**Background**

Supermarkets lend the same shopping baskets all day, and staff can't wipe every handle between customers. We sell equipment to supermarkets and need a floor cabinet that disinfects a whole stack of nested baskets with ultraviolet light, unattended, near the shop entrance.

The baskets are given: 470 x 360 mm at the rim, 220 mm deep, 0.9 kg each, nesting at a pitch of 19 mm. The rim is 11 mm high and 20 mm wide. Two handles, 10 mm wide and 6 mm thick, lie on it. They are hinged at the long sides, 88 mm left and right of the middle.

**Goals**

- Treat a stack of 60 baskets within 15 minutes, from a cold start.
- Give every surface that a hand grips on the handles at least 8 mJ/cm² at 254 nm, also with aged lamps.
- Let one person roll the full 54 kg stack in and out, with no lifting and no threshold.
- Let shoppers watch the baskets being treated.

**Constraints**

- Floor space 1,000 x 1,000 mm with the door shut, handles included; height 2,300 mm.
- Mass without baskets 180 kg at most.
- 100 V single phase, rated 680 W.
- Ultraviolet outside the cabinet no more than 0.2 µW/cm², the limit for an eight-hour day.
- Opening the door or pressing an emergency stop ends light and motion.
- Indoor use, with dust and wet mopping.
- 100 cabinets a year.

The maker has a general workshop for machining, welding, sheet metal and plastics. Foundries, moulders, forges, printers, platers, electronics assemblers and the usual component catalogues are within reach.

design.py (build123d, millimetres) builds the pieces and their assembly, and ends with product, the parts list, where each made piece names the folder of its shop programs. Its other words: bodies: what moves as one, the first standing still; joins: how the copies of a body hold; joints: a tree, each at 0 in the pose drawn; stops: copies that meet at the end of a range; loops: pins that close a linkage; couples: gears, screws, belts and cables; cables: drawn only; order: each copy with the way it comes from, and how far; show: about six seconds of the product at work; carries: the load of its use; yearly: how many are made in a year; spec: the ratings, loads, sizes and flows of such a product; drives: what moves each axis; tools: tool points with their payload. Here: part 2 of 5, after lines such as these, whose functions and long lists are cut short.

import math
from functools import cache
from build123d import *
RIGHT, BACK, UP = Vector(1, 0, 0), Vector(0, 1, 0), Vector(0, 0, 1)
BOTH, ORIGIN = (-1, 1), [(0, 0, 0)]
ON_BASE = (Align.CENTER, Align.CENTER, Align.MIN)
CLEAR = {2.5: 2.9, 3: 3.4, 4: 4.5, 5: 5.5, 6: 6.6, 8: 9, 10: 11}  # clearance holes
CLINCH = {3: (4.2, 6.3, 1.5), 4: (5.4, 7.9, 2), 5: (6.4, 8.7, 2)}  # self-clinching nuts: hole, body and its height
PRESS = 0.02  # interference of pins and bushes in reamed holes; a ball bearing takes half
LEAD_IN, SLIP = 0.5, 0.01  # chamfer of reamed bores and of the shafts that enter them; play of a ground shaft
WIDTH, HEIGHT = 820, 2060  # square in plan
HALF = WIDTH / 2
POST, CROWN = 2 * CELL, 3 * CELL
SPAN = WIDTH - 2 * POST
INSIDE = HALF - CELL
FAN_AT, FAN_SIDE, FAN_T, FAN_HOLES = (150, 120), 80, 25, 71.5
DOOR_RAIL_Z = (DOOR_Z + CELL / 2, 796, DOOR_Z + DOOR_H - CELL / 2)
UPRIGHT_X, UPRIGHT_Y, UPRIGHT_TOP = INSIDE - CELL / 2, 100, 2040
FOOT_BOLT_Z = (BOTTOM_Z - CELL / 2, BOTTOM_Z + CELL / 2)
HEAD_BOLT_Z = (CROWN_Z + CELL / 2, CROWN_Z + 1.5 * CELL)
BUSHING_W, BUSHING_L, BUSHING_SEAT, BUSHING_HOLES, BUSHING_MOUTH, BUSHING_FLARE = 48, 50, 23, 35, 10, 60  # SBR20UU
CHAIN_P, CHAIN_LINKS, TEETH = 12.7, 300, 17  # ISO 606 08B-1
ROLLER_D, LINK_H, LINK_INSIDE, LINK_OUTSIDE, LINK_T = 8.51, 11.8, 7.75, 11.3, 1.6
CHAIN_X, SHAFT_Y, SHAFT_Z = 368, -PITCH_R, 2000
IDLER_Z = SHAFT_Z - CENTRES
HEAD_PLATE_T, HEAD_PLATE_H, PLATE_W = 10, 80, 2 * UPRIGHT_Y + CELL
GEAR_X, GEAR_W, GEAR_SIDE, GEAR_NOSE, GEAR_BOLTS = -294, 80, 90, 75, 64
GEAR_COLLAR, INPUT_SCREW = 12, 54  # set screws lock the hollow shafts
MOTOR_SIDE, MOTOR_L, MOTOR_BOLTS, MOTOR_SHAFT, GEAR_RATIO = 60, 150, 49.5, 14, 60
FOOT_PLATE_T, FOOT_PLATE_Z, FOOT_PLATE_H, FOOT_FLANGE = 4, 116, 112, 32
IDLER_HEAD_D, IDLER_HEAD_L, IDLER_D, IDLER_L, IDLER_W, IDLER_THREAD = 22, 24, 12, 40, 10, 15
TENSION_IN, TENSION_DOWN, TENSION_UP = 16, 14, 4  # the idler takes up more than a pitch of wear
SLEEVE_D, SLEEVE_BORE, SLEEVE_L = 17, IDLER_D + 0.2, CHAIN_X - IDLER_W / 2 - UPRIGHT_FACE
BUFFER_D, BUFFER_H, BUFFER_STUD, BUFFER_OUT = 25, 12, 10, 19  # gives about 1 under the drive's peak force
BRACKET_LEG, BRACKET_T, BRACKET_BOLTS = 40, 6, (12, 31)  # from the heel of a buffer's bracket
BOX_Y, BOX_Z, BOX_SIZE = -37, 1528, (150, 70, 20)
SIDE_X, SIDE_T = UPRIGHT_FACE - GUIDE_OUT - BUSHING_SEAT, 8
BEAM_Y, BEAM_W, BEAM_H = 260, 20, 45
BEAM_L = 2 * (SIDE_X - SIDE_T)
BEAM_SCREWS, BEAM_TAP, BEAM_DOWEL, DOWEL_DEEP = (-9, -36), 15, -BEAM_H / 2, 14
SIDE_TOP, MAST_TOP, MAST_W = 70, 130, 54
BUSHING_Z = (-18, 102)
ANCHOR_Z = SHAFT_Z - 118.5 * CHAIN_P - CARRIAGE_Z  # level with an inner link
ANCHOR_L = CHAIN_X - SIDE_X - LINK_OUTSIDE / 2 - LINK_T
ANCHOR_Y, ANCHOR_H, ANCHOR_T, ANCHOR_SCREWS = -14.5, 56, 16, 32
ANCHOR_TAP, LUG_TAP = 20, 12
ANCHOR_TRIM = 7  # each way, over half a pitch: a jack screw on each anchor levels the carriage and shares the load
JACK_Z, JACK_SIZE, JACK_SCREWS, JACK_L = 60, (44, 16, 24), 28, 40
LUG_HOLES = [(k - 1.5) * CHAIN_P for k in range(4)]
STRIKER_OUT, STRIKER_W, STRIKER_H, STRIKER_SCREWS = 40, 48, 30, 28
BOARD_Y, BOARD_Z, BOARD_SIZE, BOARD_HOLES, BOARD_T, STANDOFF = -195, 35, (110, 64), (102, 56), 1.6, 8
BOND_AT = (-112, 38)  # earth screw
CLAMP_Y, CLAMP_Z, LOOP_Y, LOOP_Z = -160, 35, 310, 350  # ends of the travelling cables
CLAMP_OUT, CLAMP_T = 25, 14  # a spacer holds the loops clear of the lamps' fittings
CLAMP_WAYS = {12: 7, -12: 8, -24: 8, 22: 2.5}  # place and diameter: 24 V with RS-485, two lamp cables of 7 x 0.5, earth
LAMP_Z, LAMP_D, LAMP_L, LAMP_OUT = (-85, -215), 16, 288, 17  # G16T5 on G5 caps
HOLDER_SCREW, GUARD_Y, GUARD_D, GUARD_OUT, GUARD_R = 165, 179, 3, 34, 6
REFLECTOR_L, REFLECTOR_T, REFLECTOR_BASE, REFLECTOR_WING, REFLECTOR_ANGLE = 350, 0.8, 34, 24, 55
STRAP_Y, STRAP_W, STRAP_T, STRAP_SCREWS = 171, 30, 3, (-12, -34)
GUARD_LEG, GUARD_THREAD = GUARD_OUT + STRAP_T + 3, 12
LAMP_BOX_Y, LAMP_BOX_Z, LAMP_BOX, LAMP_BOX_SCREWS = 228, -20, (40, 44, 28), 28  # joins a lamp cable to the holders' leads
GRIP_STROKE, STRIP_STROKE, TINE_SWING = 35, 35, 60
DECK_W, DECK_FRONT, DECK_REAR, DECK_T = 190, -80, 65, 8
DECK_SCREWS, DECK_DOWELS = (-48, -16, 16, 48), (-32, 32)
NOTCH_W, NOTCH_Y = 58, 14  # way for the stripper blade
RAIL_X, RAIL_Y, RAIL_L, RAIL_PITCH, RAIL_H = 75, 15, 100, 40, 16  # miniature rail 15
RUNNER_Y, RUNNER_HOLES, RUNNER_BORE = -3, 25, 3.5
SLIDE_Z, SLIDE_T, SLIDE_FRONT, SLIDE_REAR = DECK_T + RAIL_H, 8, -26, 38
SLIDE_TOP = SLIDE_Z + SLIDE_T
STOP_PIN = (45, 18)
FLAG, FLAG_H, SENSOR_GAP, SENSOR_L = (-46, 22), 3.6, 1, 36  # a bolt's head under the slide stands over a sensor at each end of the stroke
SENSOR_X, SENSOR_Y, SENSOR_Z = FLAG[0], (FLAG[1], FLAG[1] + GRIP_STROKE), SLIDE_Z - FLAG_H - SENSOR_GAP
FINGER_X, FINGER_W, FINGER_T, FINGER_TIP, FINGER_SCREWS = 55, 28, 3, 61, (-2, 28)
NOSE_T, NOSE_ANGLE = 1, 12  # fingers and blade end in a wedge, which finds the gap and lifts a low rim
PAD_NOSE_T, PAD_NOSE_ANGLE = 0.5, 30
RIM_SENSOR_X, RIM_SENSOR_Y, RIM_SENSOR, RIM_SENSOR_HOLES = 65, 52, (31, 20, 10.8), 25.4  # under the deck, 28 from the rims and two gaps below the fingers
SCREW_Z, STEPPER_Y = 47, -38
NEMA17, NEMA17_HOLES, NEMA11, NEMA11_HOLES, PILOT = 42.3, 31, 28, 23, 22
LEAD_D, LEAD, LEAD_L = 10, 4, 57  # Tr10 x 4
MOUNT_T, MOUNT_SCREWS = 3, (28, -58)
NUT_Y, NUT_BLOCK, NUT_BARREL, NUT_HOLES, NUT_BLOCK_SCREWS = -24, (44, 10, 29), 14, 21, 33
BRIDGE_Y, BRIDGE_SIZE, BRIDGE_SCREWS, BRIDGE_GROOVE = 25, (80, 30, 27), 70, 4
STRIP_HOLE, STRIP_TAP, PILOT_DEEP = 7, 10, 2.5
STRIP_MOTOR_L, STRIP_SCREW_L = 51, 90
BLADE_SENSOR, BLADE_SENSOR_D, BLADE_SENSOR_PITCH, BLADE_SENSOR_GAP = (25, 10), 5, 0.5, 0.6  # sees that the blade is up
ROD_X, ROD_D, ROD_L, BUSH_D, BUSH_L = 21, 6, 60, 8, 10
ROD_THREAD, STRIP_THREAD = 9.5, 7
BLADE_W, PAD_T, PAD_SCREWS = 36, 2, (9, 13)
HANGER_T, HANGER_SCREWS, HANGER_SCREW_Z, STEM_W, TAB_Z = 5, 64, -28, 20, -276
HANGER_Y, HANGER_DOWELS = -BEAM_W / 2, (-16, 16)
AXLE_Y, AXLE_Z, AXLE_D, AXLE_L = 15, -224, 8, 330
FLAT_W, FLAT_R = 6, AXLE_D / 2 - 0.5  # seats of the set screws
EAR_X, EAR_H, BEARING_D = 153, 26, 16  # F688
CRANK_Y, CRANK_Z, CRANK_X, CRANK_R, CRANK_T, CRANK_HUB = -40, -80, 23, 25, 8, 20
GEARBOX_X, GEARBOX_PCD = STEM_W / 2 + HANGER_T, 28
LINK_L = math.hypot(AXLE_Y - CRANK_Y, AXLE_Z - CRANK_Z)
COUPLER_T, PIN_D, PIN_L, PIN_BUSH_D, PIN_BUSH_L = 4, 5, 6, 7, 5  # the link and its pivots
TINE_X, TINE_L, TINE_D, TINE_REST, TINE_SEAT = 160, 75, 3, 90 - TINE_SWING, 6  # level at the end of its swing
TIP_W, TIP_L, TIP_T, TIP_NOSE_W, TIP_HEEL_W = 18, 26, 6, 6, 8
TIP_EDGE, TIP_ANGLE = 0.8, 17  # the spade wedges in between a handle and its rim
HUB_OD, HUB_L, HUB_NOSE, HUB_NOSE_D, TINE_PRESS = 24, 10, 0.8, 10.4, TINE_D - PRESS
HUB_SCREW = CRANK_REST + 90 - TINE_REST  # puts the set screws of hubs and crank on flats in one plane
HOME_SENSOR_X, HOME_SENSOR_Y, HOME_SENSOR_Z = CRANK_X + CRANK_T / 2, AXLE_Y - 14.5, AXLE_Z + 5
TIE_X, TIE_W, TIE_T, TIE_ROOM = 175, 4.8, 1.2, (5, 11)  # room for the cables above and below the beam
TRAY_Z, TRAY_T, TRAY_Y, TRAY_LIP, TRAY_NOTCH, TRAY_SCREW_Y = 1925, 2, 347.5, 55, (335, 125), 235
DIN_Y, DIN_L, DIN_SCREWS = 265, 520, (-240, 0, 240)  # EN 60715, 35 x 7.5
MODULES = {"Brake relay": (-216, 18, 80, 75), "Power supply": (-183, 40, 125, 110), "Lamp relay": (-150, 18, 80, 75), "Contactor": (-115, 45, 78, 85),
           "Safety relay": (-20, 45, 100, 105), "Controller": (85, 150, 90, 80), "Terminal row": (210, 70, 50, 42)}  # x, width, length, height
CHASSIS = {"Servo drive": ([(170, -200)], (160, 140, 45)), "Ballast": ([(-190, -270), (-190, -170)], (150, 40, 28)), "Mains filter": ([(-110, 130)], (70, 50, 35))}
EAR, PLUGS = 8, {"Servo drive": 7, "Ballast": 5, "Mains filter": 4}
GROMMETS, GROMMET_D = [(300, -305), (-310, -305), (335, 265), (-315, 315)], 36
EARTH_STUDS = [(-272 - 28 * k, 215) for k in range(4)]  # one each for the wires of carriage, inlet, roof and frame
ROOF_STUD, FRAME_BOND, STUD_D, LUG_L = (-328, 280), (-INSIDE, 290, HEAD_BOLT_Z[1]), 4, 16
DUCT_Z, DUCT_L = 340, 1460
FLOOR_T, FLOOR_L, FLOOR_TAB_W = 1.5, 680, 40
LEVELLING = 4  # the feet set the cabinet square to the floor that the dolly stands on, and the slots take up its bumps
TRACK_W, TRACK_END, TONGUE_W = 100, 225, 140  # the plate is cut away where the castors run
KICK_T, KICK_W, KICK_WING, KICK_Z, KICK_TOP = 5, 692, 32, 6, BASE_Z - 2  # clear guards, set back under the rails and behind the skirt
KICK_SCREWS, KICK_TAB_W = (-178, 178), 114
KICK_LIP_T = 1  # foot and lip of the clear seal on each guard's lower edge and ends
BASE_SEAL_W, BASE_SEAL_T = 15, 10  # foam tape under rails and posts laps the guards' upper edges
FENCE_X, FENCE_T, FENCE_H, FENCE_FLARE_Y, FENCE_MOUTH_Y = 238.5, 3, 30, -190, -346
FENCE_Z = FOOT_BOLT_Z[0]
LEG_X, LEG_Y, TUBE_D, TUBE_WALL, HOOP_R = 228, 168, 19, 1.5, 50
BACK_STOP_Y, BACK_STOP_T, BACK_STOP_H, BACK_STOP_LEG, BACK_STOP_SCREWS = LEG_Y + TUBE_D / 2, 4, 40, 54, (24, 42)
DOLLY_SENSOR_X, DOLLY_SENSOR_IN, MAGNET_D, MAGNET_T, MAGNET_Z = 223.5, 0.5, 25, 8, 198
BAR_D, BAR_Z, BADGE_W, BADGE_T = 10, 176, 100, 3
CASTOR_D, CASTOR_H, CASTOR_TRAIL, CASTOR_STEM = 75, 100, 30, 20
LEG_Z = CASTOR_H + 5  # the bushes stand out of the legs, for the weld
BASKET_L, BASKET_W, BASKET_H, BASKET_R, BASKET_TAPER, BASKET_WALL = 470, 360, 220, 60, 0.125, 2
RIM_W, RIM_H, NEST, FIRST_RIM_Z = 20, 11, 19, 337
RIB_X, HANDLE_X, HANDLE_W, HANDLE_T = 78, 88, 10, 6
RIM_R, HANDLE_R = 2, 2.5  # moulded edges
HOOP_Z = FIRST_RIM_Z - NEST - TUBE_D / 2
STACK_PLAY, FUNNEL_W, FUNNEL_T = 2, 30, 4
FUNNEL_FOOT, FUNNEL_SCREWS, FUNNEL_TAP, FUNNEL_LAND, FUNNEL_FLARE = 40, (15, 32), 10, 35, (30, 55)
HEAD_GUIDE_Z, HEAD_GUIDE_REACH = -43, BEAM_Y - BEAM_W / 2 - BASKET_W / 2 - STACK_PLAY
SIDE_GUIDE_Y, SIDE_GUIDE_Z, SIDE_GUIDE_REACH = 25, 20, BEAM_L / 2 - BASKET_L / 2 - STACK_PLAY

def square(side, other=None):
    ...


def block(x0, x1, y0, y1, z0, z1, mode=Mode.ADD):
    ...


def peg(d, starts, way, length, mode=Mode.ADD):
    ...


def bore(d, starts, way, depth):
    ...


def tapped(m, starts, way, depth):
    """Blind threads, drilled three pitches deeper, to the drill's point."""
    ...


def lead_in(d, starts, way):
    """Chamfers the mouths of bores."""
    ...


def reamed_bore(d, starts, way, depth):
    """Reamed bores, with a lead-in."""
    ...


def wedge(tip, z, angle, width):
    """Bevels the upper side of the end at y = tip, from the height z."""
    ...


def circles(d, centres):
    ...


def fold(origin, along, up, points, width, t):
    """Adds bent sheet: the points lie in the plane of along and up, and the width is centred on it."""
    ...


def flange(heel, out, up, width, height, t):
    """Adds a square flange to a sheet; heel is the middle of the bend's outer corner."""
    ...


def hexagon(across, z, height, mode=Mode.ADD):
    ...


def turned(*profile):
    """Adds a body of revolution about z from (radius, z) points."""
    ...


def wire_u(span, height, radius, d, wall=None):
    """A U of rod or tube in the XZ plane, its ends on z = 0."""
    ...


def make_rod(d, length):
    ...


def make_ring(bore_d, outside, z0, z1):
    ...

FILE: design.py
def make_gearhead_input():
    """Takes the motor's keyed shaft; its pinion is left out."""
    with BuildPart() as hub:
        peg(24, [(16, 0, GEAR_W / 2)], RIGHT, GEAR_NOSE - 21)
        bore(MOTOR_SHAFT, [(GEAR_NOSE, 0, GEAR_W / 2)], -RIGHT, 32)
        block(GEAR_NOSE - 32, GEAR_NOSE, -MOTOR_SHAFT / 2 - 2.3, 0, GEAR_W / 2 - 2.5, GEAR_W / 2 + 2.5, Mode.SUBTRACT)
        bore(5, [(INPUT_SCREW, 0, GEAR_W / 2)], BACK, 12)
    return hub.part


def stepper_body(side, z0, z1, corner):
    """A square motor body with bevelled corners."""
    with BuildSketch(Plane.XY.offset(z0), mode=Mode.PRIVATE) as plan:
        Rectangle(side, side)
        chamfer(plan.vertices(), corner)
    extrude(plan.sketch, amount=z1 - z0)


def make_servo_motor():
    with BuildPart() as motor:
        stepper_body(MOTOR_SIDE, -8, 0, 2)
        stepper_body(MOTOR_SIDE, 30 - MOTOR_L, -8, 18)  # windings and brake
        peg(52, [(0, 0, 30 - MOTOR_L)], -UP, 30)  # encoder
        block(-10, 10, 28, 42, -75, -50)  # power and brake sockets
        block(-10, 10, 22, 38, -145, -125)  # encoder socket
        peg(50, [(0, 0, 0)], UP, 3)
        bore(MOTOR_SHAFT + 0.1, [(0, 0, 3)], -UP, 103)
        bore(CLEAR[5], [(x, y, 0) for x, y in square(MOTOR_BOLTS)], -UP, 8)
    return motor.part


def make_servo_shaft():
    with BuildPart() as shaft:
        peg(MOTOR_SHAFT, [(0, 0, 30)], -UP, 129.9)
        block(0, MOTOR_SHAFT / 2 + 2, -2.5, 2.5, 8, 28)  # key
    return shaft.part


def make_foot_plate():
    """Carries the idler pin in either slot, so that it serves both sides; z points into the cabinet."""
    t = FOOT_PLATE_T
    with BuildPart() as plate:
        with BuildSketch():
            with Locations((0, FOOT_PLATE_H / 2)):
                RectangleRounded(PLATE_W, FOOT_PLATE_H, 5)
            circles(CLEAR[6], [(s * UPRIGHT_Y, z - FOOT_PLATE_Z) for s in BOTH for z in FOOT_BOLT_Z])
            with Locations(*[(s * SHAFT_Y, IDLER_Z - FOOT_PLATE_Z + (TENSION_UP - TENSION_DOWN) / 2) for s in BOTH]):
                SlotCenterToCenter(TENSION_DOWN + TENSION_UP, IDLER_D + 0.5, rotation=90, mode=Mode.SUBTRACT)
        extrude(amount=t)
        flange((0, -2 * t, 0), -BACK, UP, 100, FOOT_FLANGE, t)
        bore(CLEAR[6], [(s * SHAFT_Y, -2 * t, t + TENSION_IN) for s in BOTH], BACK, t)
    return plate.part


IDLER_PIN = [(0, -IDLER_HEAD_L), (IDLER_HEAD_D / 2, -IDLER_HEAD_L), (IDLER_HEAD_D / 2, 0), (IDLER_D / 2, 0), (IDLER_D / 2, IDLER_L - 1), (IDLER_D / 2 - 1, IDLER_L), (0, IDLER_L)]


def make_idler_pin():
    with BuildPart() as pin:
        turned(*IDLER_PIN)
        bore(6, [(-IDLER_HEAD_D / 2, 0, -TENSION_IN)], RIGHT, IDLER_HEAD_D)
    return pin.part


def make_idler_sleeve():
    return make_ring(SLEEVE_BORE, SLEEVE_D, 0, SLEEVE_L)


def make_buffer_bracket():
    """The leg along x is bolted through the upright; the buffer stands on the other."""
    with BuildPart() as bracket:
        block(0, BRACKET_LEG, 0, BRACKET_T, -BUFFER_D / 2, BUFFER_D / 2)
        block(0, BRACKET_T, 0, BRACKET_LEG, -BUFFER_D / 2, BUFFER_D / 2)
        bore(6, [(x, 0, 0) for x in BRACKET_BOLTS], BACK, BRACKET_T)
        bore(6, [(0, BUFFER_OUT, 0)], RIGHT, BRACKET_T)
    return bracket.part


def make_buffer():
    with BuildPart() as buffer:
        peg(BUFFER_D, [(0, 0, 0)], UP, BUFFER_H)
        peg(6, [(0, 0, 0)], -UP, BUFFER_STUD)
    return buffer.part


def make_lift_sensor():
    with BuildPart() as sensor:
        block(-18, 12, -20, 20, 0, 14)
        fillet(sensor.edges().filter_by(Axis.Z), 2)
        block(-4, 4, -18, -8, -2, 0)  # tongue in the slot
        bore(CLEAR[5], [(0, 0, 0)], UP, 14)
    return sensor.part


def make_junction_box():
    with BuildPart() as box:
        with BuildSketch():
            RectangleRounded(*BOX_SIZE[:2], 8)
        extrude(amount=BOX_SIZE[2])
        fillet(box.edges().group_by(Axis.Z)[-1], 2)
        bore(CLEAR[5], [(-UPRIGHT_Y - BOX_Y, s * 22, 0) for s in BOTH], UP, BOX_SIZE[2])
        bore(10, [(-UPRIGHT_Y - BOX_Y, s * 22, 4) for s in BOTH], UP, BOX_SIZE[2])
    return box.part


def make_cable_clamp():
    with BuildPart() as clamp:
        block(-31, 31, -8, 8, 0, CLAMP_T)
        for x, d in CLAMP_WAYS.items():
            bore(d, [(x, -8, CLAMP_T / 2)], BACK, 16)
        bore(CLEAR[5], [(0, 0, 0)], UP, CLAMP_T)
    return clamp.part


# ---------------------------------------------------------------- carriage and lamps

BUSHING_SCREWS = [(x - UPRIGHT_Y, z + y) for z in BUSHING_Z for x, y in square(BUSHING_HOLES)]
BOARD_SCREWS = [(BOARD_Y + x, BOARD_Z + y) for x, y in square(*BOARD_HOLES)]
ANCHOR_SEATS = [(ANCHOR_Y, ANCHOR_Z + s * ANCHOR_SCREWS / 2) for s in BOTH]
JACK_SEATS = [(ANCHOR_Y + s * JACK_SCREWS / 2, JACK_Z) for s in BOTH]


def make_side_plate():
    """Drawn as the left one: x toward the back, y up, z toward the stack."""
    end = BEAM_Y + BEAM_W / 2
    mast = (-UPRIGHT_Y - MAST_W / 2, -UPRIGHT_Y + MAST_W / 2)
    with BuildPart() as plate:
        with BuildSketch() as outline:
            Polygon((-end, -BEAM_H), (end, -BEAM_H), (end, 5), (UPRIGHT_Y + 30, 25), (20, SIDE_TOP), (mast[1], MAST_TOP), (mast[0], MAST_TOP), (mast[0], SIDE_TOP), (-end, SIDE_TOP), align=None)
            fillet(outline.vertices(), 6)
            circles(CLEAR[6], BUSHING_SCREWS + [(s * BEAM_Y, z) for s in BOTH for z in BEAM_SCREWS] + [(UPRIGHT_Y + s * STRIKER_SCREWS / 2, 0) for s in BOTH])
            circles(CLEAR[6], JACK_SEATS)
            with Locations(*ANCHOR_SEATS):
                SlotCenterToCenter(2 * ANCHOR_TRIM, CLEAR[8], rotation=90, mode=Mode.SUBTRACT)
            circles(5, [(s * STRAP_Y, z) for s in BOTH for z in STRAP_SCREWS] + [(CLAMP_Y, CLAMP_Z)] + [(SIDE_GUIDE_Y, SIDE_GUIDE_Z + z) for z in FUNNEL_SCREWS])
            circles(4, [BOND_AT] + [(s * LAMP_BOX_Y + t * LAMP_BOX_SCREWS / 2, LAMP_BOX_Z) for s in BOTH for t in BOTH])
            circles(3, BOARD_SCREWS)
        extrude(amount=SIDE_T)
        reamed_bore(6, [(s * BEAM_Y, BEAM_DOWEL, SIDE_T) for s in BOTH], -UP, SIDE_T)
    return plate.part


# Each dowel of a beam: the mouth of its hole, and the way in
BEAM_DOWELS = [*[((s * BEAM_L / 2, 0, BEAM_DOWEL), RIGHT * -s) for s in BOTH], *[((x, 0, 0), -UP) for x in DECK_DOWELS], *[((x, HANGER_Y, HANGER_SCREW_Z), BACK) for x in HANGER_DOWELS]]
# Deck and hanger each sit on a round dowel, which places them, and on a diamond pin, which only squares them
DIAMOND_SEATS = [(DECK_DOWELS[1], 0, 0), (HANGER_DOWELS[1], HANGER_Y, HANGER_SCREW_Z)]
HEAD_GUIDE_SCREWS = [(0, BEAM_W / 2, HEAD_GUIDE_Z + z) for z in FUNNEL_SCREWS]


def make_beam():
    with BuildPart() as beam:
        block(-BEAM_L / 2, BEAM_L / 2, -BEAM_W / 2, BEAM_W / 2, -BEAM_H, 0)
        for s in BOTH:
            tapped(6, [(s * BEAM_L / 2, 0, z) for z in BEAM_SCREWS], RIGHT * -s, BEAM_TAP)
        tapped(6, [(x, 0, 0) for x in DECK_SCREWS], -UP, BEAM_TAP)
        tapped(5, HEAD_GUIDE_SCREWS, -BACK, FUNNEL_TAP)
        bore(6, [(s * HANGER_SCREWS / 2, -BEAM_W / 2, HANGER_SCREW_Z) for s in BOTH], BACK, BEAM_W)
        for mouth, way in BEAM_DOWELS:
            reamed_bore(6 - PRESS, [mouth], way, DOWEL_DEEP)
    return beam.part


def make_stack_guide(reach):
    """Its foot lies on y = 0, and its land faces the rims at y = reach; the flare below meets the stack first."""
    t, (back, down) = FUNNEL_T, FUNNEL_FLARE
    land = reach - t / 2
    with BuildPart() as guide:
        fold((0, 0, 0), BACK, UP, [(t / 2, FUNNEL_FOOT), (t / 2, 0), (land, 0), (land, -FUNNEL_LAND), (land - back, -FUNNEL_LAND - down)], FUNNEL_W, t)
        bore(CLEAR[5], [(0, 0, z) for z in FUNNEL_SCREWS], BACK, t)
    return guide.part


def make_cable_tie():
    """Goes round a beam and the cables on it; its lock lies on the front."""
    above, below = TIE_ROOM
    height = BEAM_H + above + below
    with BuildPart() as tie:
        with BuildSketch(Plane.YZ):
            with Locations((0, above - height / 2)):
                RectangleRounded(BEAM_W + 2 * TIE_T, height + 2 * TIE_T, 4 + TIE_T)
                RectangleRounded(BEAM_W, height, 4, mode=Mode.SUBTRACT)
        extrude(amount=TIE_W / 2, both=True)
        block(-4, 4, -BEAM_W / 2, -BEAM_W / 2 - 5.5, -BEAM_H / 2 - 4, -BEAM_H / 2 + 4)
    return tie.part


def make_chain_anchor():
    """z = 0 lies on the side plate; the chain's lugs lie on the other end."""
    with BuildPart() as anchor:
        Box(ANCHOR_H, ANCHOR_T, ANCHOR_L, align=ON_BASE)
        tapped(8, [(s * ANCHOR_SCREWS / 2, 0, 0) for s in BOTH], UP, ANCHOR_TAP)
        tapped(4, [(x, 0, ANCHOR_L) for x in LUG_HOLES], -UP, LUG_TAP)
    return anchor.part


def make_jack_block():
    """z = 0 lies on the side plate; the jack screw goes through along y, and bears on the anchor below."""
    w, h, out = JACK_SIZE
    with BuildPart() as jack:
        Box(w, h, out, align=ON_BASE)
        tapped(6, [(s * JACK_SCREWS / 2, 0, 0) for s in BOTH], UP, BEAM_TAP)
        bore(8, [(0, -h / 2, out / 2)], BACK, h)
    return jack.part


def make_chain_lugs():
    """The tabs of two straight attachment links, from the chain's edge at +y."""
    edge = -ANCHOR_Y - LINK_H / 2 - 0.02
    with BuildPart() as lugs:
        with BuildSketch():
            with Locations(*[(s * CHAIN_P, edge - 7) for s in BOTH]):
                Rectangle(23, 14)
            circles(CLEAR[4], [(x, 0) for x in LUG_HOLES])
        extrude(amount=LINK_T)
    return lugs.part


def make_striker():
    with BuildPart() as striker:
        block(-STRIKER_W / 2, STRIKER_W / 2, -STRIKER_H / 2, STRIKER_H / 2, 0, STRIKER_OUT)
        tapped(6, [(s * STRIKER_SCREWS / 2, 0, 0) for s in BOTH], UP, BEAM_TAP)
    return striker.part


def make_head_board():
    with BuildPart() as board:
        with BuildSketch():
            Rectangle(*BOARD_SIZE)
            circles(3.2, square(*BOARD_HOLES))
        extrude(amount=BOARD_T)
    return board.part


def make_standoff():
    with BuildPart() as standoff:
        hexagon(5.5, 0, STANDOFF)
        peg(3, [(0, 0, 0)], -UP, 6)
        bore(3, [(0, 0, STANDOFF)], -UP, 6)
    return standoff.part


def make_lamp_strap():
    """+x points away from the middle of the lamp."""
    top, bottom = STRAP_SCREWS[0] + 10, LAMP_Z[1] - 15
    with BuildPart() as strap:
        with BuildSketch():
            with Locations((0, (top + bottom) / 2)):
                RectangleRounded(STRAP_W, top - bottom, 4)
            circles(CLEAR[5], [(0, z) for z in STRAP_SCREWS])
            circles(3, [(HOLDER_SCREW - STRAP_Y, z) for z in LAMP_Z])
            circles(CLEAR[GUARD_D], [(GUARD_Y - STRAP_Y, z) for z in LAMP_Z])
        extrude(amount=STRAP_T)
    return strap.part


def make_reflector():
    t, a = REFLECTOR_T, math.radians(REFLECTOR_ANGLE)
    wing = [(REFLECTOR_BASE / 2, t / 2), (REFLECTOR_BASE / 2 + REFLECTOR_WING * math.cos(a), t / 2 + REFLECTOR_WING * math.sin(a))]
    with BuildPart() as reflector:
        fold((0, 0, 0), BACK, UP, [(-y, z) for y, z in wing[::-1]] + wing, REFLECTOR_L, t)
        bore(CLEAR[3], [(s * HOLDER_SCREW, 0, 0) for s in BOTH], UP, t)
    return reflector.part


def make_lamp():
    end, r = LAMP_L / 2, LAMP_D / 2
    with BuildPart() as lamp:
        turned((0, -end), (r, -end), (r, 10 - end), (r - 0.3, 10 - end), (r - 0.3, end - 10), (r, end - 10), (r, end), (0, end))
        for s in BOTH:
            peg(2.4, [(t * 2.4, 0, s * end) for t in BOTH], UP * s, 7)
    return lamp.part


def make_lamp_holder():
    """x = 0 is the end of the tube, whose pins go down the slot and lock at a quarter turn."""
    out, screw = LAMP_OUT - REFLECTOR_T, HOLDER_SCREW - LAMP_L / 2
    with BuildPart() as holder:
        block(0, 12, -11, 11, 0, out + 11)
        fillet(holder.edges().filter_by(Axis.X).group_by(Axis.Z)[-1], 8)
        block(12, screw + 6, -8, 8, 0, 4)
        bore(7.2, [(0, 0, out)], RIGHT, 8)
        block(0, 8, -1.3, 1.3, out, out + 11, Mode.SUBTRACT)
        bore(CLEAR[3], [(screw, 0, 0)], UP, 4)
    return holder.part


def make_lamp_guard():
    return wire_u(2 * GUARD_Y, GUARD_LEG, GUARD_R, GUARD_D)


def make_lamp_box():
    with BuildPart() as box:
        with BuildSketch():
            RectangleRounded(*LAMP_BOX[:2], 3)
            circles(CLEAR[4], [(s * LAMP_BOX_SCREWS / 2, 0) for s in BOTH])
        extrude(amount=LAMP_BOX[2])
    return box.part


# ---------------------------------------------------------------- gripper and stripper

RAIL_SCREWS = [(s * RAIL_X, RAIL_Y + k * RAIL_PITCH) for s in BOTH for k in (-1, 0, 1)]
RUNNER_SCREWS = [(s * RAIL_X + x, RUNNER_Y + y) for s in BOTH for x, y in square(RUNNER_HOLES)]
NUT_BLOCK_Y = NUT_Y + NUT_BLOCK[1] / 2
RIM_SENSOR_SCREWS = [(s * RIM_SENSOR_HOLES / 2, 3 - RIM_SENSOR[1]) for s in BOTH]
BLOCK_SCREWS = [(s * pitch / 2, y) for pitch, y in ((BRIDGE_SCREWS, BRIDGE_Y), (NUT_BLOCK_SCREWS, NUT_BLOCK_Y)) for s in BOTH]


def notched_plate(front, rear):
    """The outline of deck and slide, open toward the stack for the stripper blade."""
    w, n = DECK_W / 2, NOTCH_W / 2
    Polygon((-w, front), (w, front), (w, rear), (n, rear), (n, NOTCH_Y), (-n, NOTCH_Y), (-n, rear), (-w, rear), align=None)


def make_deck():
    with BuildPart() as deck:
        with BuildSketch() as plan:
            notched_plate(DECK_FRONT, DECK_REAR)
            fillet(plan.vertices(), 4)
            circles(CLEAR[6], [(x, 0) for x in DECK_SCREWS])
            circles(3, RAIL_SCREWS + [(RIM_SENSOR_X + x, RIM_SENSOR_Y + y) for x, y in RIM_SENSOR_SCREWS])
            circles(4, [(s * MOUNT_SCREWS[0], MOUNT_SCREWS[1]) for s in BOTH])
            circles(8, [(SENSOR_X, y) for y in SENSOR_Y])
            with Locations((STOP_PIN[0], STOP_PIN[1] + GRIP_STROKE / 2)):
                SlotOverall(GRIP_STROKE + 6, 7, rotation=90, mode=Mode.SUBTRACT)
        extrude(amount=DECK_T)
        reamed_bore(6, [(x, 0, 0) for x in DECK_DOWELS], UP, DECK_T)
    return deck.part


def make_slide():
    with BuildPart() as slide:
        with BuildSketch() as plan:
            notched_plate(SLIDE_FRONT, SLIDE_REAR)
            fillet(plan.vertices(), 4)
            circles(CLEAR[3], RUNNER_SCREWS)
            circles(5, [(s * FINGER_X, y) for s in BOTH for y in FINGER_SCREWS])
            circles(4, [*BLOCK_SCREWS, FLAG])
        extrude(amount=SLIDE_T)
        reamed_bore(6 - PRESS, [(*STOP_PIN, SLIDE_T)], -UP, SLIDE_T)
        bore(6, [(x, y, SLIDE_T) for x, y in RUNNER_SCREWS], -UP, RUNNER_BORE)
    return slide.part


def make_mini_rail():
    with BuildPart() as rail:
        with BuildSketch(Plane.XZ):
            mini_rail_section(0)
        extrude(amount=RAIL_L / 2, both=True)
        with Locations(*[(0, k * RAIL_PITCH, 10) for k in (-1, 0, 1)]):
            CounterBoreHole(1.75, 3, 4.5)
    return rail.part


def mini_rail_section(play, mode=Mode.ADD):
    half = [(7.5 + play, 0), (7.5 + play, 5), (6.3 + play, 6), (6.3 + play, 7), (7.5 + play, 8), (7.5 + play, 10 + play)]
    Polygon(*half, *[(-x, z) for x, z in half[::-1]], align=None, mode=mode)


def make_runner():
    with BuildPart() as runner:
        block(-16, 16, -21.7, 21.7, 4, RAIL_H)
        block(-15.5, 15.5, -29.4, 29.4, 4, RAIL_H - 0.6)  # end caps with wipers
        with BuildSketch(Plane.XZ):
            mini_rail_section(0.05)
        extrude(amount=30, both=True, mode=Mode.SUBTRACT)
        bore(3, [(x, y, RAIL_H) for x, y in square(RUNNER_HOLES)], -UP, 4.5)
    return runner.part


def make_finger():
    back = FINGER_SCREWS[0] - 10
    with BuildPart() as finger:
        with BuildSketch() as plan:
            with Locations((0, (back + FINGER_TIP) / 2)):
                Rectangle(FINGER_W, FINGER_TIP - back)
            fillet(plan.vertices().group_by(Axis.Y)[-1], 8)
            fillet(plan.vertices().group_by(Axis.Y)[0], 2)
            with Locations(*[(0, y) for y in FINGER_SCREWS]):
                SlotCenterToCenter(4, CLEAR[5], rotation=90, mode=Mode.SUBTRACT)
        extrude(amount=FINGER_T)
        wedge(FINGER_TIP, NOSE_T, NOSE_ANGLE, FINGER_W)
    return finger.part


def make_motor_mount():
    """y = 0 is the face of the NEMA 17 motor."""
    t, (x, y), z = MOUNT_T, MOUNT_SCREWS, SCREW_Z - DECK_T
    back = y - STEPPER_Y - 10
    with BuildPart() as mount:
        with BuildSketch():
            with Locations((0, (back - t) / 2)):
                RectangleRounded(2 * x + 16, -t - back, 4)
            circles(CLEAR[4], [(s * x, y - STEPPER_Y) for s in BOTH])
        extrude(amount=t)
        flange((0, t, 0), BACK, UP, 46, z + 23, t)
        bore(PILOT + 0.4, [(0, 0, z)], BACK, t)
        bore(CLEAR[3], [(u, 0, z + v) for u, v in square(NEMA17_HOLES)], BACK, t)
    return mount.part


def nema17(face):
    stepper_body(NEMA17, face - 8, face, 4)
    stepper_body(NEMA17 - 0.6, face - 31, face - 8, 5.5)
    stepper_body(NEMA17, face - 40, face - 31, 4)
    block(-8, 8, NEMA17 / 2 - 1, NEMA17 / 2 + 5, face - 39, face - 32)  # socket


def make_grip_motor():
    with BuildPart() as motor:
        nema17(0)
        peg(PILOT, [(0, 0, 0)], UP, 2)
        bore(LEAD_D + 0.1, [(0, 0, 2)], -UP, 30)
        bore(3, [(x, y, 0) for x, y in square(NEMA17_HOLES)], -UP, 4.5)
    return motor.part


def make_lead_screw():
    with BuildPart() as screw:
        turned((0, -27.9), (LEAD_D / 2, -27.9), (LEAD_D / 2, LEAD_L - 1), (LEAD_D / 2 - 1, LEAD_L), (0, LEAD_L))
    return screw.part


def make_lead_nut():
    with BuildPart() as nut:
        peg(27, [(0, 0, 0)], -UP, 3.5)
        block(-14, 14, -8, 8, -4, 0, Mode.INTERSECT)
        peg(NUT_BARREL - 0.1, [(0, 0, 0)], UP, 8.5)
        bore(LEAD_D + 0.1, [(0, 0, -4)], UP, 13)
        bore(CLEAR[3], [(s * NUT_HOLES / 2, 0, 0) for s in BOTH], -UP, 4)
    return nut.part


def make_nut_block():
    w, t, h = NUT_BLOCK
    z = SCREW_Z - SLIDE_TOP
    with BuildPart() as holder:
        Box(w, t, h, align=ON_BASE)
        bore(NUT_BARREL, [(0, -t / 2, z)], BACK, t)
        bore(3, [(s * NUT_HOLES / 2, -t / 2, z) for s in BOTH], BACK, t)
        bore(CLEAR[4], [(s * NUT_BLOCK_SCREWS / 2, 0, 0) for s in BOTH], UP, h)
    return holder.part


def make_bridge():
    """Stands over the blade, and carries its bushes and its NEMA 11 motor."""
    w, d, h = BRIDGE_SIZE
    with BuildPart() as bridge:
        Box(w, d, h, align=ON_BASE)
        block(-NOTCH_W / 2, NOTCH_W / 2, -d / 2, d / 2, 0, BRIDGE_GROOVE, Mode.SUBTRACT)
        bore(CLEAR[4], [(s * BRIDGE_SCREWS / 2, 0, 0) for s in BOTH], UP, h)
        reamed_bore(BUSH_D - PRESS, [(s * ROD_X, 0, h) for s in BOTH], -UP, h)
        lead_in(BUSH_D - PRESS, [(s * ROD_X, 0, BRIDGE_GROOVE) for s in BOTH], UP)
        bore(BLADE_SENSOR_D, [(*BLADE_SENSOR, 0)], UP, h)
        bore(STRIP_HOLE, [(0, 0, 0)], UP, h)
        bore(PILOT + 0.2, [(0, 0, h)], -UP, PILOT_DEEP)
        tapped(2.5, [(x, y, h) for x, y in square(NEMA11_HOLES)], -UP, STRIP_TAP)
        bore(LEAD_D + 2, [(0, -d / 2, SCREW_Z - SLIDE_TOP)], BACK, d)  # room for the gripper's screw
    return bridge.part


def make_bush(d, outside, length):
    """Its flange stands on z = 0."""
    with BuildPart() as bush:
        turned((d / 2 + 0.03, 1 - length), (outside / 2, 1 - length), (outside / 2, 0), (outside / 2 + 2, 0), (outside / 2 + 2, 1), (d / 2 + 0.03, 1))
    return bush.part


def make_strip_motor():
    top = STRIP_MOTOR_L
    with BuildPart() as motor:
        stepper_body(NEMA11, 0, 6, 1)
        stepper_body(NEMA11 - 0.6, 6, top - 7, 1.2)
        stepper_body(NEMA11, top - 7, top, 1)
        block(-6, 6, -NEMA11 / 2 - 4, 1 - NEMA11 / 2, top - 7, top - 1)  # socket
        peg(PILOT, [(0, 0, 0)], -UP, 2)
        bore(5.1, [(0, 0, -2)], UP, top + 2)
        bore(2.7, [(x, y, 0) for x, y in square(NEMA11_HOLES)], UP, top)
    return motor.part


def make_strip_screw():
    with BuildPart() as screw:
        turned((0, -STRIP_THREAD), (2, -STRIP_THREAD), (2, 0), (2.5, 0), (2.5, STRIP_SCREW_L), (0, STRIP_SCREW_L))
    return screw.part


BLADE_REACH = FINGER_TIP - BRIDGE_Y

def make_blade():
    w, wide, shoulder = BLADE_W / 2, NOTCH_W / 2 - 1, BLADE_SENSOR[1] + 4
    with BuildPart() as blade:
        with BuildSketch() as plan:
            Polygon((-wide, -8), (wide, -8), (wide, shoulder), (w, shoulder + 5), (w, BLADE_REACH), (-w, BLADE_REACH), (-w, shoulder + 5), (-wide, shoulder), align=None)
            fillet(plan.vertices(), 3)
            circles(5.1, [(s * ROD_X, 0) for s in BOTH])
            circles(4.1, [(0, 0)])
            circles(3, [(s * PAD_SCREWS[0], PAD_SCREWS[1]) for s in BOTH])
        extrude(amount=FINGER_T)
        wedge(BLADE_REACH, NOSE_T, NOSE_ANGLE, BLADE_W)
    return blade.part


def make_pad():
    """z = 0 lies on the blade."""
    back = PAD_SCREWS[1] - 6
    with BuildPart() as pad:
        with BuildSketch():
            with Locations((0, (back + BLADE_REACH) / 2)):
                RectangleRounded(BLADE_W, BLADE_REACH - back, 3)
            circles(CLEAR[3], [(s * PAD_SCREWS[0], PAD_SCREWS[1]) for s in BOTH])
        extrude(amount=PAD_T)
        wedge(BLADE_REACH, PAD_NOSE_T, PAD_NOSE_ANGLE, BLADE_W)
    return pad.part


def make_barrel_sensor(d):
    """A threaded barrel; z = 0 is its sensing face."""
    r = d / 2
    with BuildPart() as sensor:
        turned((0, -SENSOR_L), (0.6 * r, -SENSOR_L), (0.8 * r, -30), (r, -30), (r, 0), (0, 0))
    return sensor.part


def make_rim_sensor():
    """Hangs under z = 0, and looks along +y from y = 0."""
    w, d, h = RIM_SENSOR
    with BuildPart() as sensor:
        block(-w / 2, w / 2, -d, 0, -h, 0)
        block(-8, 8, -0.5, 0, 2 - h, -2, Mode.SUBTRACT)  # window
        bore(3.2, [(x, y, 0) for x, y in RIM_SENSOR_SCREWS], -UP, h)
    return sensor.part


# ---------------------------------------------------------------- handle lifter

GEARBOX_SCREWS = square(GEARBOX_PCD / math.sqrt(2))


def make_hanger():
    """A T under the beam: y = 0 lies on the beam's front, z = 0 is the beam's top."""
    t, stem, top = HANGER_T, STEM_W / 2, HANGER_SCREWS / 2 + 11
    bar, root, ear = 8, 18, EAR_X - 2 * HANGER_T
    half = [(stem + 8, TAB_Z + 2 * t), (stem + 8, TAB_Z + 14), (stem, TAB_Z + 24), (stem, AXLE_Z - root), (50, AXLE_Z - bar), (ear - 24, AXLE_Z - bar), (ear - 12, AXLE_Z - EAR_H / 2), (ear, AXLE_Z - EAR_H / 2),
            (ear, AXLE_Z + EAR_H / 2), (ear - 12, AXLE_Z + EAR_H / 2), (ear - 24, AXLE_Z + bar), (50, AXLE_Z + bar), (stem, AXLE_Z + root),
            (stem, HANGER_SCREW_Z - 20), (top, HANGER_SCREW_Z - 11), (top, HANGER_SCREW_Z + 11)]
    with BuildPart() as hanger:
        with BuildSketch(Plane.XZ):
            Polygon(*half, *[(-x, z) for x, z in half[::-1]], align=None)
            circles(CLEAR[6], [(s * HANGER_SCREWS / 2, HANGER_SCREW_Z) for s in BOTH])
            circles(8, [(HOME_SENSOR_X, HOME_SENSOR_Z)])
        extrude(amount=t)
        for s in BOTH:
            flange((s * EAR_X, -t, AXLE_Z), RIGHT * s, BACK, EAR_H, t + AXLE_Y - HANGER_Y + EAR_H / 2, t)
        flange((GEARBOX_X + t, 0, CRANK_Z), RIGHT, -BACK, 44, HANGER_Y - CRANK_Y + 20, t)
        flange((0, 0, TAB_Z), -UP, -BACK, 2 * stem + 16, 34, t)
        for s in BOTH:
            reamed_bore(BEARING_D - PRESS / 2, [(s * EAR_X, AXLE_Y - HANGER_Y, AXLE_Z)], RIGHT * -s, t)
        reamed_bore(6, [(x, 0, HANGER_SCREW_Z) for x in HANGER_DOWELS], -BACK, t)
        bore(PILOT + 0.4, [(GEARBOX_X, CRANK_Y - HANGER_Y, CRANK_Z)], RIGHT, t)
        bore(CLEAR[3], [(GEARBOX_X, CRANK_Y - HANGER_Y + y, CRANK_Z + z) for y, z in GEARBOX_SCREWS], RIGHT, t)
    return hanger.part


def make_lifter_motor():
    with BuildPart() as motor:
        peg(36, [(0, 0, 0)], -UP, 34)  # planetary gearbox
        nema17(-34)
        peg(PILOT, [(0, 0, 0)], UP, 2)
        bore(AXLE_D + 0.1, [(0, 0, 2)], -UP, 12)
        bore(3, [(x, y, 0) for x, y in GEARBOX_SCREWS], -UP, 7)
    return motor.part


def make_lifter_output():
    with BuildPart() as shaft:
        turned((0, -9.9), (AXLE_D / 2, -9.9), (AXLE_D / 2, 19.5), (AXLE_D / 2 - 0.5, 20), (0, 20))
        block(-AXLE_D, -FLAT_R, -AXLE_D, AXLE_D, 5, 20, Mode.SUBTRACT)
    return shaft.part


def make_crank():
    with BuildPart() as crank:
        with BuildSketch():
            Circle(CRANK_HUB / 2)
            with Locations((CRANK_R / 2, 0)):
                SlotCenterToCenter(CRANK_R, 12)
        extrude(amount=CRANK_T)
        fillet([e for e in crank.edges().filter_by(Axis.Z) if 5 < e.center().X < CRANK_HUB / 2 - 0.5], 6)
        reamed_bore(AXLE_D, ORIGIN, UP, CRANK_T)
        lead_in(AXLE_D, [(0, 0, CRANK_T)], -UP)
        bore(4, [(CRANK_R, 0, 0)], UP, CRANK_T)
        bore(4, [(0, 0, CRANK_T / 2)], -RIGHT, CRANK_HUB)
    return crank.part


def make_link():
    with BuildPart() as link:
        with BuildSketch():
            with Locations((LINK_L / 2, 0)):
                SlotCenterToCenter(LINK_L, 13)
        extrude(amount=COUPLER_T)
        reamed_bore(PIN_BUSH_D - PRESS, [(0, 0, 0), (LINK_L, 0, 0)], UP, COUPLER_T)
    return link.part


FLATS = [AXLE_L / 2 + x for x in (-TINE_X, HOME_SENSOR_X, TINE_X)]


def make_axle():
    with BuildPart() as axle:
        Cylinder((AXLE_D - SLIP) / 2, AXLE_L, align=ON_BASE)
        chamfer(axle.edges().filter_by(GeomType.CIRCLE), LEAD_IN)
        for z in FLATS:
            block(-AXLE_D, -FLAT_R, -AXLE_D, AXLE_D, z - FLAT_W / 2, z + FLAT_W / 2, Mode.SUBTRACT)
    return axle.part


def make_axle_bearing():
    """Outer ring with its flange on z = 0."""
    with BuildPart() as ring:
        turned((5.3, -3.9), (BEARING_D / 2, -3.9), (BEARING_D / 2, 0), (9, 0), (9, 1.1), (5.3, 1.1))
    return ring.part


HUB_PROFILE = [(AXLE_D / 2, -HUB_L / 2 - HUB_NOSE), (HUB_NOSE_D / 2, -HUB_L / 2 - HUB_NOSE), (HUB_NOSE_D / 2, -HUB_L / 2), (HUB_OD / 2, -HUB_L / 2), (HUB_OD / 2, HUB_L / 2), (AXLE_D / 2, HUB_L / 2)]
HUB_SCREW_WAYS = [(-RIGHT).rotate(Axis.Z, s * HUB_SCREW) for s in BOTH]


def make_tine_hub():
    """The tine is pressed home in the hole at +x, and the nose bears on the bearing's inner ring. One tapped hole serves each end of the axle."""
    with BuildPart() as hub:
        turned(*HUB_PROFILE)
        lead_in(AXLE_D, [(0, 0, -HUB_L / 2 - HUB_NOSE)], UP)
        reamed_bore(TINE_PRESS, [(HUB_OD / 2, 0, 0)], -RIGHT, TINE_SEAT)
        for way in HUB_SCREW_WAYS:
            bore(4, [(0, 0, 0)], way, HUB_OD)
    return hub.part


TINE_ROOT, TINE_CHAMFER = HUB_OD / 2 - TINE_SEAT, 0.3
WIRE_L = TINE_L - TIP_L + TINE_SEAT - TINE_ROOT


def make_tine():
    with BuildPart() as tine:
        Cylinder(TINE_D / 2, WIRE_L, align=ON_BASE)
        chamfer(tine.edges().filter_by(GeomType.CIRCLE), TINE_CHAMFER)
    return tine.part


def make_tine_tip():
    """A spade with its point at the origin; its flat underside slides on the rim."""
    half = [(TIP_HEEL_W / 2, -TIP_L), (TIP_W / 2, -TIP_L / 2), (TIP_NOSE_W / 2, 0)]
    with BuildPart() as tip:
        with BuildSketch() as plan:
            Polygon(*half, *[(-x, y) for x, y in half[::-1]], align=None)
            fillet(plan.vertices(), 2)
        extrude(amount=TIP_T)
        wedge(0, TIP_EDGE, TIP_ANGLE, TIP_W)
        reamed_bore(TINE_PRESS, [(0, -TIP_L, TIP_T / 2)], BACK, TINE_SEAT)
    return tip.part


# ---------------------------------------------------------------- tray and electrics

CHASSIS_SCREWS = [(x + s * (size[0] / 2 + EAR), y) for places, size in CHASSIS.values() for x, y in places for s in BOTH]
TRAY_NUTS = CHASSIS_SCREWS + [(x, DIN_Y) for x in DIN_SCREWS]


def make_tray():
    t = TRAY_T
    with BuildPart() as tray:
        with BuildSketch():
            Rectangle(2 * INSIDE - 4 * t, 2 * TRAY_Y - 4 * t)
            with GridLocations(2 * INSIDE, 1, 2, 1):
                RectangleRounded(2 * (INSIDE - TRAY_NOTCH[0]), 2 * TRAY_NOTCH[1], 6, mode=Mode.SUBTRACT)
            circles(GROMMET_D, GROMMETS)
            circles(CLINCH[4][0], TRAY_NUTS)
            circles(STUD_D, EARTH_STUDS)
        extrude(amount=t)
        for s in BOTH:
            flange((0, s * TRAY_Y, 0), BACK * s, UP, SPAN + 30, TRAY_LIP, t)
            for y in (-TRAY_SCREW_Y, TRAY_SCREW_Y):
                flange((s * INSIDE, y, 0), RIGHT * s, UP, 190, HEAD_BOLT_Z[0] - TRAY_Z + 12, t)
                bore(CLEAR[6], [(s * INSIDE, y, HEAD_BOLT_Z[0] - TRAY_Z)], RIGHT * -s, t)
    return tray.part


def make_din_rail():
    with BuildPart() as rail:
        block(-DIN_L / 2, DIN_L / 2, -13.5, 13.5, 0, 7.5)
        block(-DIN_L / 2, DIN_L / 2, -17.5, 17.5, 6.5, 7.5)
        block(-DIN_L / 2, DIN_L / 2, -12.5, 12.5, 1, 7.5, Mode.SUBTRACT)
        bore(CLEAR[4], [(x, 0, 0) for x in DIN_SCREWS], UP, 1)
    return rail.part


def make_module(name):
    """A unit that clips on the DIN rail, with a row of terminals on each shoulder."""
    _, w, length, h = MODULES[name]
    with BuildPart() as module:
        block(-w / 2, w / 2, -length / 2, length / 2, 4, h - 10)
        block(-w / 2, w / 2, 14 - length / 2, length / 2 - 14, h - 10, h)
        block(-w / 2, w / 2, -17.55, 17.55, 6.5, 7.5, Mode.SUBTRACT)
        block(-w / 2, w / 2, -16.9, 16.9, 4, 6.5, Mode.SUBTRACT)
        bore(4, [((k - (w // 9 - 1) / 2) * 9, s * (length / 2 - 7), h - 10) for s in BOTH for k in range(int(w // 9))], -UP, 3)
    return module.part


def plug_x(name, k):
    return ((k + 0.5) / PLUGS[name] - 0.5) * CHASSIS[name][1][0]


def make_chassis_unit(name):
    """A boxed unit with a fixing ear at each end and its plugs along the back."""
    length, w, h = CHASSIS[name][1]
    with BuildPart() as unit:
        Box(length, w, h, align=ON_BASE)
        chamfer(unit.edges().filter_by(Axis.X).group_by(Axis.Z)[-1], 2)
        Box(length + 4 * EAR, 20, 2, align=ON_BASE)
        bore(CLEAR[4], [(s * (length / 2 + EAR), 0, 0) for s in BOTH], UP, 2)
        for k in range(PLUGS[name]):
            block(plug_x(name, k) - 7, plug_x(name, k) + 7, w / 2, w / 2 + 6, 10, 22)
    return unit.part


def make_fan():
    with BuildPart() as fan:
        with BuildSketch():
            RectangleRounded(FAN_SIDE, FAN_SIDE, 5)
            Circle(FAN_SIDE / 2 - 2, mode=Mode.SUBTRACT)
            Circle(17)
            with PolarLocations(27, 7):
                Rectangle(26, 2, rotation=15)
            circles(4, square(FAN_HOLES))
        extrude(amount=-FAN_T)
    return fan.part


def make_grommet(d, t):
    r = d / 2
    with BuildPart() as grommet:
        turned((r - 2, -2), (r + 3, -2), (r + 3, 0), (r, 0), (r, t), (r + 0.8, t), (r - 1, t + 3), (r - 2, t + 3))
    return grommet.part


def make_earth_lug(m):
    with BuildPart() as lug:
        with BuildSketch():
            Circle(m)
            Rectangle(14, 4, align=(Align.MIN, Align.CENTER))
            circles(m + 0.3, [(0, 0)])
        extrude(amount=0.8)
        peg(4, [(LUG_L / 2, 0, 2)], RIGHT, LUG_L / 2)
    return lug.part


def make_duct():
    with BuildPart() as duct:
        block(0, 20, -10, 10, 0, DUCT_L)
        block(2, 18.5, -8.5, 8.5, 0, DUCT_L, Mode.SUBTRACT)
        block(2, 20, -5, 5, 0, DUCT_L, Mode.SUBTRACT)
        bore(CLEAR[5], [(0, 0, z) for z in (100, DUCT_L - 100)], RIGHT, 2)
    return duct.part


# ---------------------------------------------------------------- floor, dolly and baskets

def make_floor_plate():
    """Lies on the floor. The castors stay on the floor, in two tracks that flare with the dolly's guides."""
    t, side, end = FLOOR_T, INSIDE - KICK_T, FLOOR_L / 2
    edge, inner, outer = side - 2 * t, LEG_X - TRACK_W / 2, LEG_X + TRACK_W / 2
    half = [(TONGUE_W / 2, -end), (inner, FENCE_FLARE_Y), (inner, TRACK_END), (outer, TRACK_END), (outer, FENCE_FLARE_Y), (edge, 20 - end), (edge, end)]
    with BuildPart() as floor:
        with BuildSketch() as plan:
            Polygon(*half, *[(-x, y) for x, y in half[::-1]], align=None)
            fillet(plan.vertices(), 10)
        extrude(amount=t)
        for s in BOTH:
            for y in KICK_SCREWS:
                flange((s * side, y, 0), RIGHT * s, UP, FLOOR_TAB_W, FENCE_Z + 18, t)
        with BuildSketch(Plane.YZ):
            with Locations(*[(y, FENCE_Z) for y in KICK_SCREWS]):
                SlotCenterToCenter(LEVELLING, CLEAR[6], rotation=90)
        extrude(amount=INSIDE, both=True, mode=Mode.SUBTRACT)
    return floor.part


def make_kick_plate():
    """Keeps feet and fingers out and the ultraviolet in. y = 0 lies on the rail; the wings of two plates meet round each foot."""
    t, w, top = KICK_T, (KICK_W - KICK_T) / 2, DOOR_RAIL_Z[0] + 14
    with BuildPart() as plate:
        fold((0, 0, (KICK_Z + KICK_TOP) / 2), RIGHT, BACK, [(-w, KICK_WING), (-w, t / 2), (w, t / 2), (w, KICK_WING)], KICK_TOP - KICK_Z, t)
        with BuildSketch(Plane.XZ):
            with Locations(*[(x, KICK_TOP) for x in KICK_SCREWS]):
                RectangleRounded(KICK_TAB_W, 2 * (top - KICK_TOP), 8)
            with Locations(*[(x, (FENCE_Z + DOOR_RAIL_Z[0]) / 2) for x in KICK_SCREWS]):
                SlotCenterToCenter(DOOR_RAIL_Z[0] - FENCE_Z, 7, rotation=90, mode=Mode.SUBTRACT)
        extrude(amount=-t)
    return plate.part


def kick_band(t, wing, z0, z1):
    """A band along the middle of a kick plate's thickness, with wings to y = wing."""
    with BuildSketch(Plane.XY.offset(z0), mode=Mode.PRIVATE) as plan:
        with Locations((0, INSIDE)):
            for grow, how in ((t, Mode.ADD), (-t, Mode.SUBTRACT)):
                RectangleRounded(KICK_W - KICK_T + grow, 2 * INSIDE - KICK_T + grow, (3 * KICK_T + grow) / 2, mode=how)
        Rectangle(WIDTH, 2 * wing, mode=Mode.INTERSECT)
    extrude(plan.sketch, amount=z1 - z0)


def make_kick_plate_lip():
    """Wipes the floor, and lies against the next plate's lip at each foot. The part of the lip that bends aside is left out."""
    t = KICK_LIP_T
    with BuildPart() as lip:
        kick_band(KICK_T, KICK_WING + t, KICK_Z - t, KICK_TOP)
        kick_band(t, INSIDE - (KICK_W - KICK_T) / 2, 0, KICK_TOP)
        block(-HALF, HALF, 0, KICK_WING, KICK_Z, KICK_TOP, Mode.SUBTRACT)
    return lip.part


def make_base_seal():
    """Runs under the three bottom rails and round the inner corners of the posts; z = 0 is their underside."""
    with BuildPart() as seal:
        with BuildSketch():
            with PolarLocations(0, 2, angular_range=180):
                Rectangle(KICK_W + 2 * BASE_SEAL_W, 2 * (INSIDE + BASE_SEAL_W))
                RectangleRounded(KICK_W, 2 * INSIDE, 2 * KICK_T, mode=Mode.SUBTRACT)
            with Locations((0, -INSIDE)):
                Rectangle(KICK_W, POST, mode=Mode.SUBTRACT)
        extrude(amount=-BASE_SEAL_T)
    return seal.part


FENCE_FOOT_X = FENCE_X + 28


def make_dolly_guide():
    """Runs from the front post to the rear rail, with a flared mouth; the left one is the same, turned over."""
    t = FENCE_T
    post, side, rear = SPAN / 2 - t / 2, FENCE_X + t / 2, INSIDE - t / 2
    with BuildPart() as guide:
        fold((0, 0, 0), RIGHT, BACK, [(post, 4 - INSIDE), (post, FENCE_MOUTH_Y), (side, FENCE_FLARE_Y), (side, rear), (FENCE_FOOT_X + 12, rear)], FENCE_H, t)
        bore(CLEAR[6], [(SPAN / 2, -UPRIGHT_X, 0)], -RIGHT, t)
        bore(CLEAR[6], [(FENCE_FOOT_X, INSIDE, 0)], -BACK, t)
        bore(CLEAR[6], [(FENCE_X, BACK_STOP_Y + y, 0) for y in BACK_STOP_SCREWS], RIGHT, t)
    return guide.part


def make_back_stop():
    """The dolly's legs stop on it, each at a sensor, and its tab holds the magnet against the dolly's panel."""
    t, w, z = BACK_STOP_T, FENCE_X - BACK_STOP_T / 2, MAGNET_Z - FENCE_Z
    with BuildPart() as stop:
        fold((0, 0, 0), RIGHT, BACK, [(-w, BACK_STOP_LEG), (-w, t / 2), (w, t / 2), (w, BACK_STOP_LEG)], BACK_STOP_H, t)
        with BuildSketch(Plane.XZ):
            with Locations((0, z / 2)):
                SlotCenterToCenter(z, BACK_STOP_H - 4, rotation=90)
            circles(CLEAR[5], [(0, z)])
        extrude(amount=-t)
        bore(CLEAR[6], [(-FENCE_X, y, 0) for y in BACK_STOP_SCREWS], RIGHT, 2 * FENCE_X)
        bore(8, [(s * DOLLY_SENSOR_X, 0, 0) for s in BOTH], BACK, t)
    return stop.part


def make_dolly_magnet():
    with BuildPart() as magnet:
        peg(MAGNET_D, [(0, 0, 0)], UP, MAGNET_T)
        peg(5, [(0, 0, 0)], -UP, 10)
    return magnet.part


LONG_BAR_L, SIDE_BAR_L = 2 * LEG_X - TUBE_D, 2 * LEG_Y - TUBE_D
BADGE_H = HOOP_Z - TUBE_D / 2 - BAR_Z - BAR_D / 2


def make_hoop():
    return wire_u(2 * LEG_X, HOOP_Z - LEG_Z, HOOP_R, TUBE_D, TUBE_WALL)


def make_long_bar():
    return make_rod(BAR_D, LONG_BAR_L)


def make_side_bar():
    return make_rod(BAR_D, SIDE_BAR_L)


def make_dolly_panel():
    with BuildPart() as panel:
        Box(BADGE_W, BADGE_H, BADGE_T, align=ON_BASE)
    return panel.part


BUSH_OD, BUSH_H = TUBE_D - 2 * TUBE_WALL - 0.2, 22


def make_castor_bush():
    return make_ring(10, BUSH_OD, 0, BUSH_H)


def make_castor_fork():
    axle = CASTOR_D / 2 - CASTOR_H
    with BuildPart() as fork:
        turned((0, -11), (21, -11), (21, -5), (17, 0), (5, 0), (5, CASTOR_STEM), (0, CASTOR_STEM))
        with BuildSketch(Plane.XZ):
            Polygon((-12, -9), (CASTOR_TRAIL - 9, axle - 5), (CASTOR_TRAIL + 10, axle), (12, -9), align=None)
            with Locations((CASTOR_TRAIL, axle)):
                Circle(10.5)
        extrude(amount=17, both=True)
        block(-20, 50, -14.5, 14.5, -80, -11, Mode.SUBTRACT)
        peg(8, [(CASTOR_TRAIL, -20, axle)], BACK, 40)
    return fork.part


def make_castor_wheel():
    r = CASTOR_D / 2
    with BuildPart() as wheel:
        turned((4, -14), (9, -14), (9, -7), (r - 10, -7), (r - 10, -12), (r - 4, -12), (r, -7), (r, 7), (r - 4, 12), (r - 10, 12), (r - 10, 7), (9, 7), (9, 14), (4, 14))
    return wheel.part


def basket_body(inset, floor, mode=Mode.ADD):
    """The tapered tub, set in from the rim's outline."""
    step = RIM_W + inset
    with BuildSketch(Plane.YX, mode=Mode.PRIVATE) as mouth:
        RectangleRounded(BASKET_W - 2 * step, BASKET_L - 2 * step, BASKET_R - step)
    extrude(mouth.sketch, amount=BASKET_H - floor, taper=math.degrees(math.atan(BASKET_TAPER)), mode=mode)


def handle_plan():
    """Both handles, as they lie on the rim."""
    with BuildSketch(mode=Mode.PRIVATE) as plan:
        RectangleRounded(BASKET_L, BASKET_W, BASKET_R)
        RectangleRounded(BASKET_L - 2 * HANDLE_W, BASKET_W - 2 * HANDLE_W, BASKET_R - HANDLE_W, mode=Mode.SUBTRACT)
        Rectangle(2 * HANDLE_X, BASKET_W, mode=Mode.SUBTRACT)
    return plan.sketch


def make_basket(lattice):
    """z = 0 is the top of the rim. Baskets inside the stack have plain walls and square edges, and are one with their handles."""
    w = BASKET_W / 2
    with BuildPart() as basket:
        with BuildSketch():
            RectangleRounded(BASKET_L, BASKET_W, BASKET_R)
        extrude(amount=-RIM_H)
        if lattice:
            fillet(basket.edges().group_by(Axis.Z)[-1], RIM_R)
        else:
            extrude(handle_plan(), amount=HANDLE_T)
        basket_body(0, 0)
        for x in (-RIB_X, RIB_X):  # ribs that set the nesting pitch
            block(x - 1.5, x + 1.5, -w, w, -NEST, -RIM_H)
        basket_body(BASKET_WALL, 2.5, Mode.SUBTRACT)
        if lattice:
            with BuildSketch(Plane.XZ.shift_origin((0, 0, -125))):
                with GridLocations(16, 38, 20, 4):
                    Rectangle(9, 32)
            extrude(amount=w, both=True, mode=Mode.SUBTRACT)
            with BuildSketch(Plane.YZ.shift_origin((0, 0, -125))):
                with GridLocations(16, 38, 14, 4):
                    Rectangle(9, 32)
            extrude(amount=BASKET_L / 2, both=True, mode=Mode.SUBTRACT)
            for x, y in square(2 * HANDLE_X, 2 * (w - HANDLE_W - 3.7)):
                block(x - 5, x + 5, y - 3.5, y + 3.5, 0, HANDLE_T + 1)
                bore(3.2, [(x, y - 3.5, HANDLE_T / 2)], BACK, 7)
    return basket.part


def make_basket_handle():
    """Turns about y through the origin, and lies along +x."""
    w = BASKET_W / 2
    with BuildPart() as handle:
        extrude(Pos(-HANDLE_X, 0, -HANDLE_T / 2) * handle_plan().faces().sort_by(Axis.X)[-1], amount=HANDLE_T)
        fillet([e for e in handle.edges() if e.center().X > 1 and abs(e.center().Z) > 1], HANDLE_R)
        for s in BOTH:
            peg(HANDLE_T, [(0, s * w, 0)], BACK * -s, HANDLE_W)
            peg(3, [(0, s * (w - HANDLE_W), 0)], BACK * -s, 7)
    return handle.part


# ---------------------------------------------------------------- fasteners

STANDARDS = {"Cap screw": "ISO4762", "Button screw": "ISO7380", "Flat screw": "ISO10642", "Set screw": "ISO4026", "Hex bolt": "ISO4017"}
CAP_HEADS = {2.5: 4.5, 3: 5.5, 4: 7, 5: 8.5, 6: 10, 8: 13}
HEX_HEADS = {4: (7, 2.8), 6: (10, 4), 8: (13, 5.3), 10: (16, 6.4)}
BUTTON_HEADS = {3: 5.7, 4: 7.6, 5: 9.5, 6: 10.5, 8: 14}


def make_screw(kind, m, length):
    r, tip = m / 2, min(0.6, 0.12 * m)
    shank = [(0, -length), (r - tip, -length), (r, tip - length)]
    with BuildPart() as screw:
        if kind == "Cap screw":
            head, top = CAP_HEADS[m] / 2, m
            turned(*shank, (r, 0), (head, 0), (head, 0.9 * top), (0.9 * head, top), (0, top))
        elif kind == "Button screw":
            head, top = BUTTON_HEADS[m] / 2, 0.55 * m
            turned(*shank, (r, 0), (head, 0), (head, 0.15 * top), (0.8 * head, 0.62 * top), (0.42 * head, top), (0, top))
        elif kind == "Flat screw":
            top = 0
            turned(*shank, (r, -0.62 * m), (1.12 * m, 0), (0, 0))
        else:
            top = 0
            turned(*shank, (r, 0), (0, 0))
        if kind == "Hex bolt":
            hexagon(HEX_HEADS[m][0], 0, HEX_HEADS[m][1])
        else:
            hexagon({"Cap screw": 0.8, "Set screw": 0.5}.get(kind, 0.6) * m, top, -0.42 * m, Mode.SUBTRACT)
    return screw.part


def make_shoulder_screw(d, length, m, thread):
    top = length + d / 2 + 1.5
    with BuildPart() as screw:
        turned((0, -thread), (m / 2, -thread), (m / 2, 0), (d / 2 - 0.02, 0), (d / 2 - 0.02, length), (d / 2 + 2, length), (d / 2 + 2, top), (0, top))
        hexagon(d / 2, top, -2.5, Mode.SUBTRACT)
    return screw.part
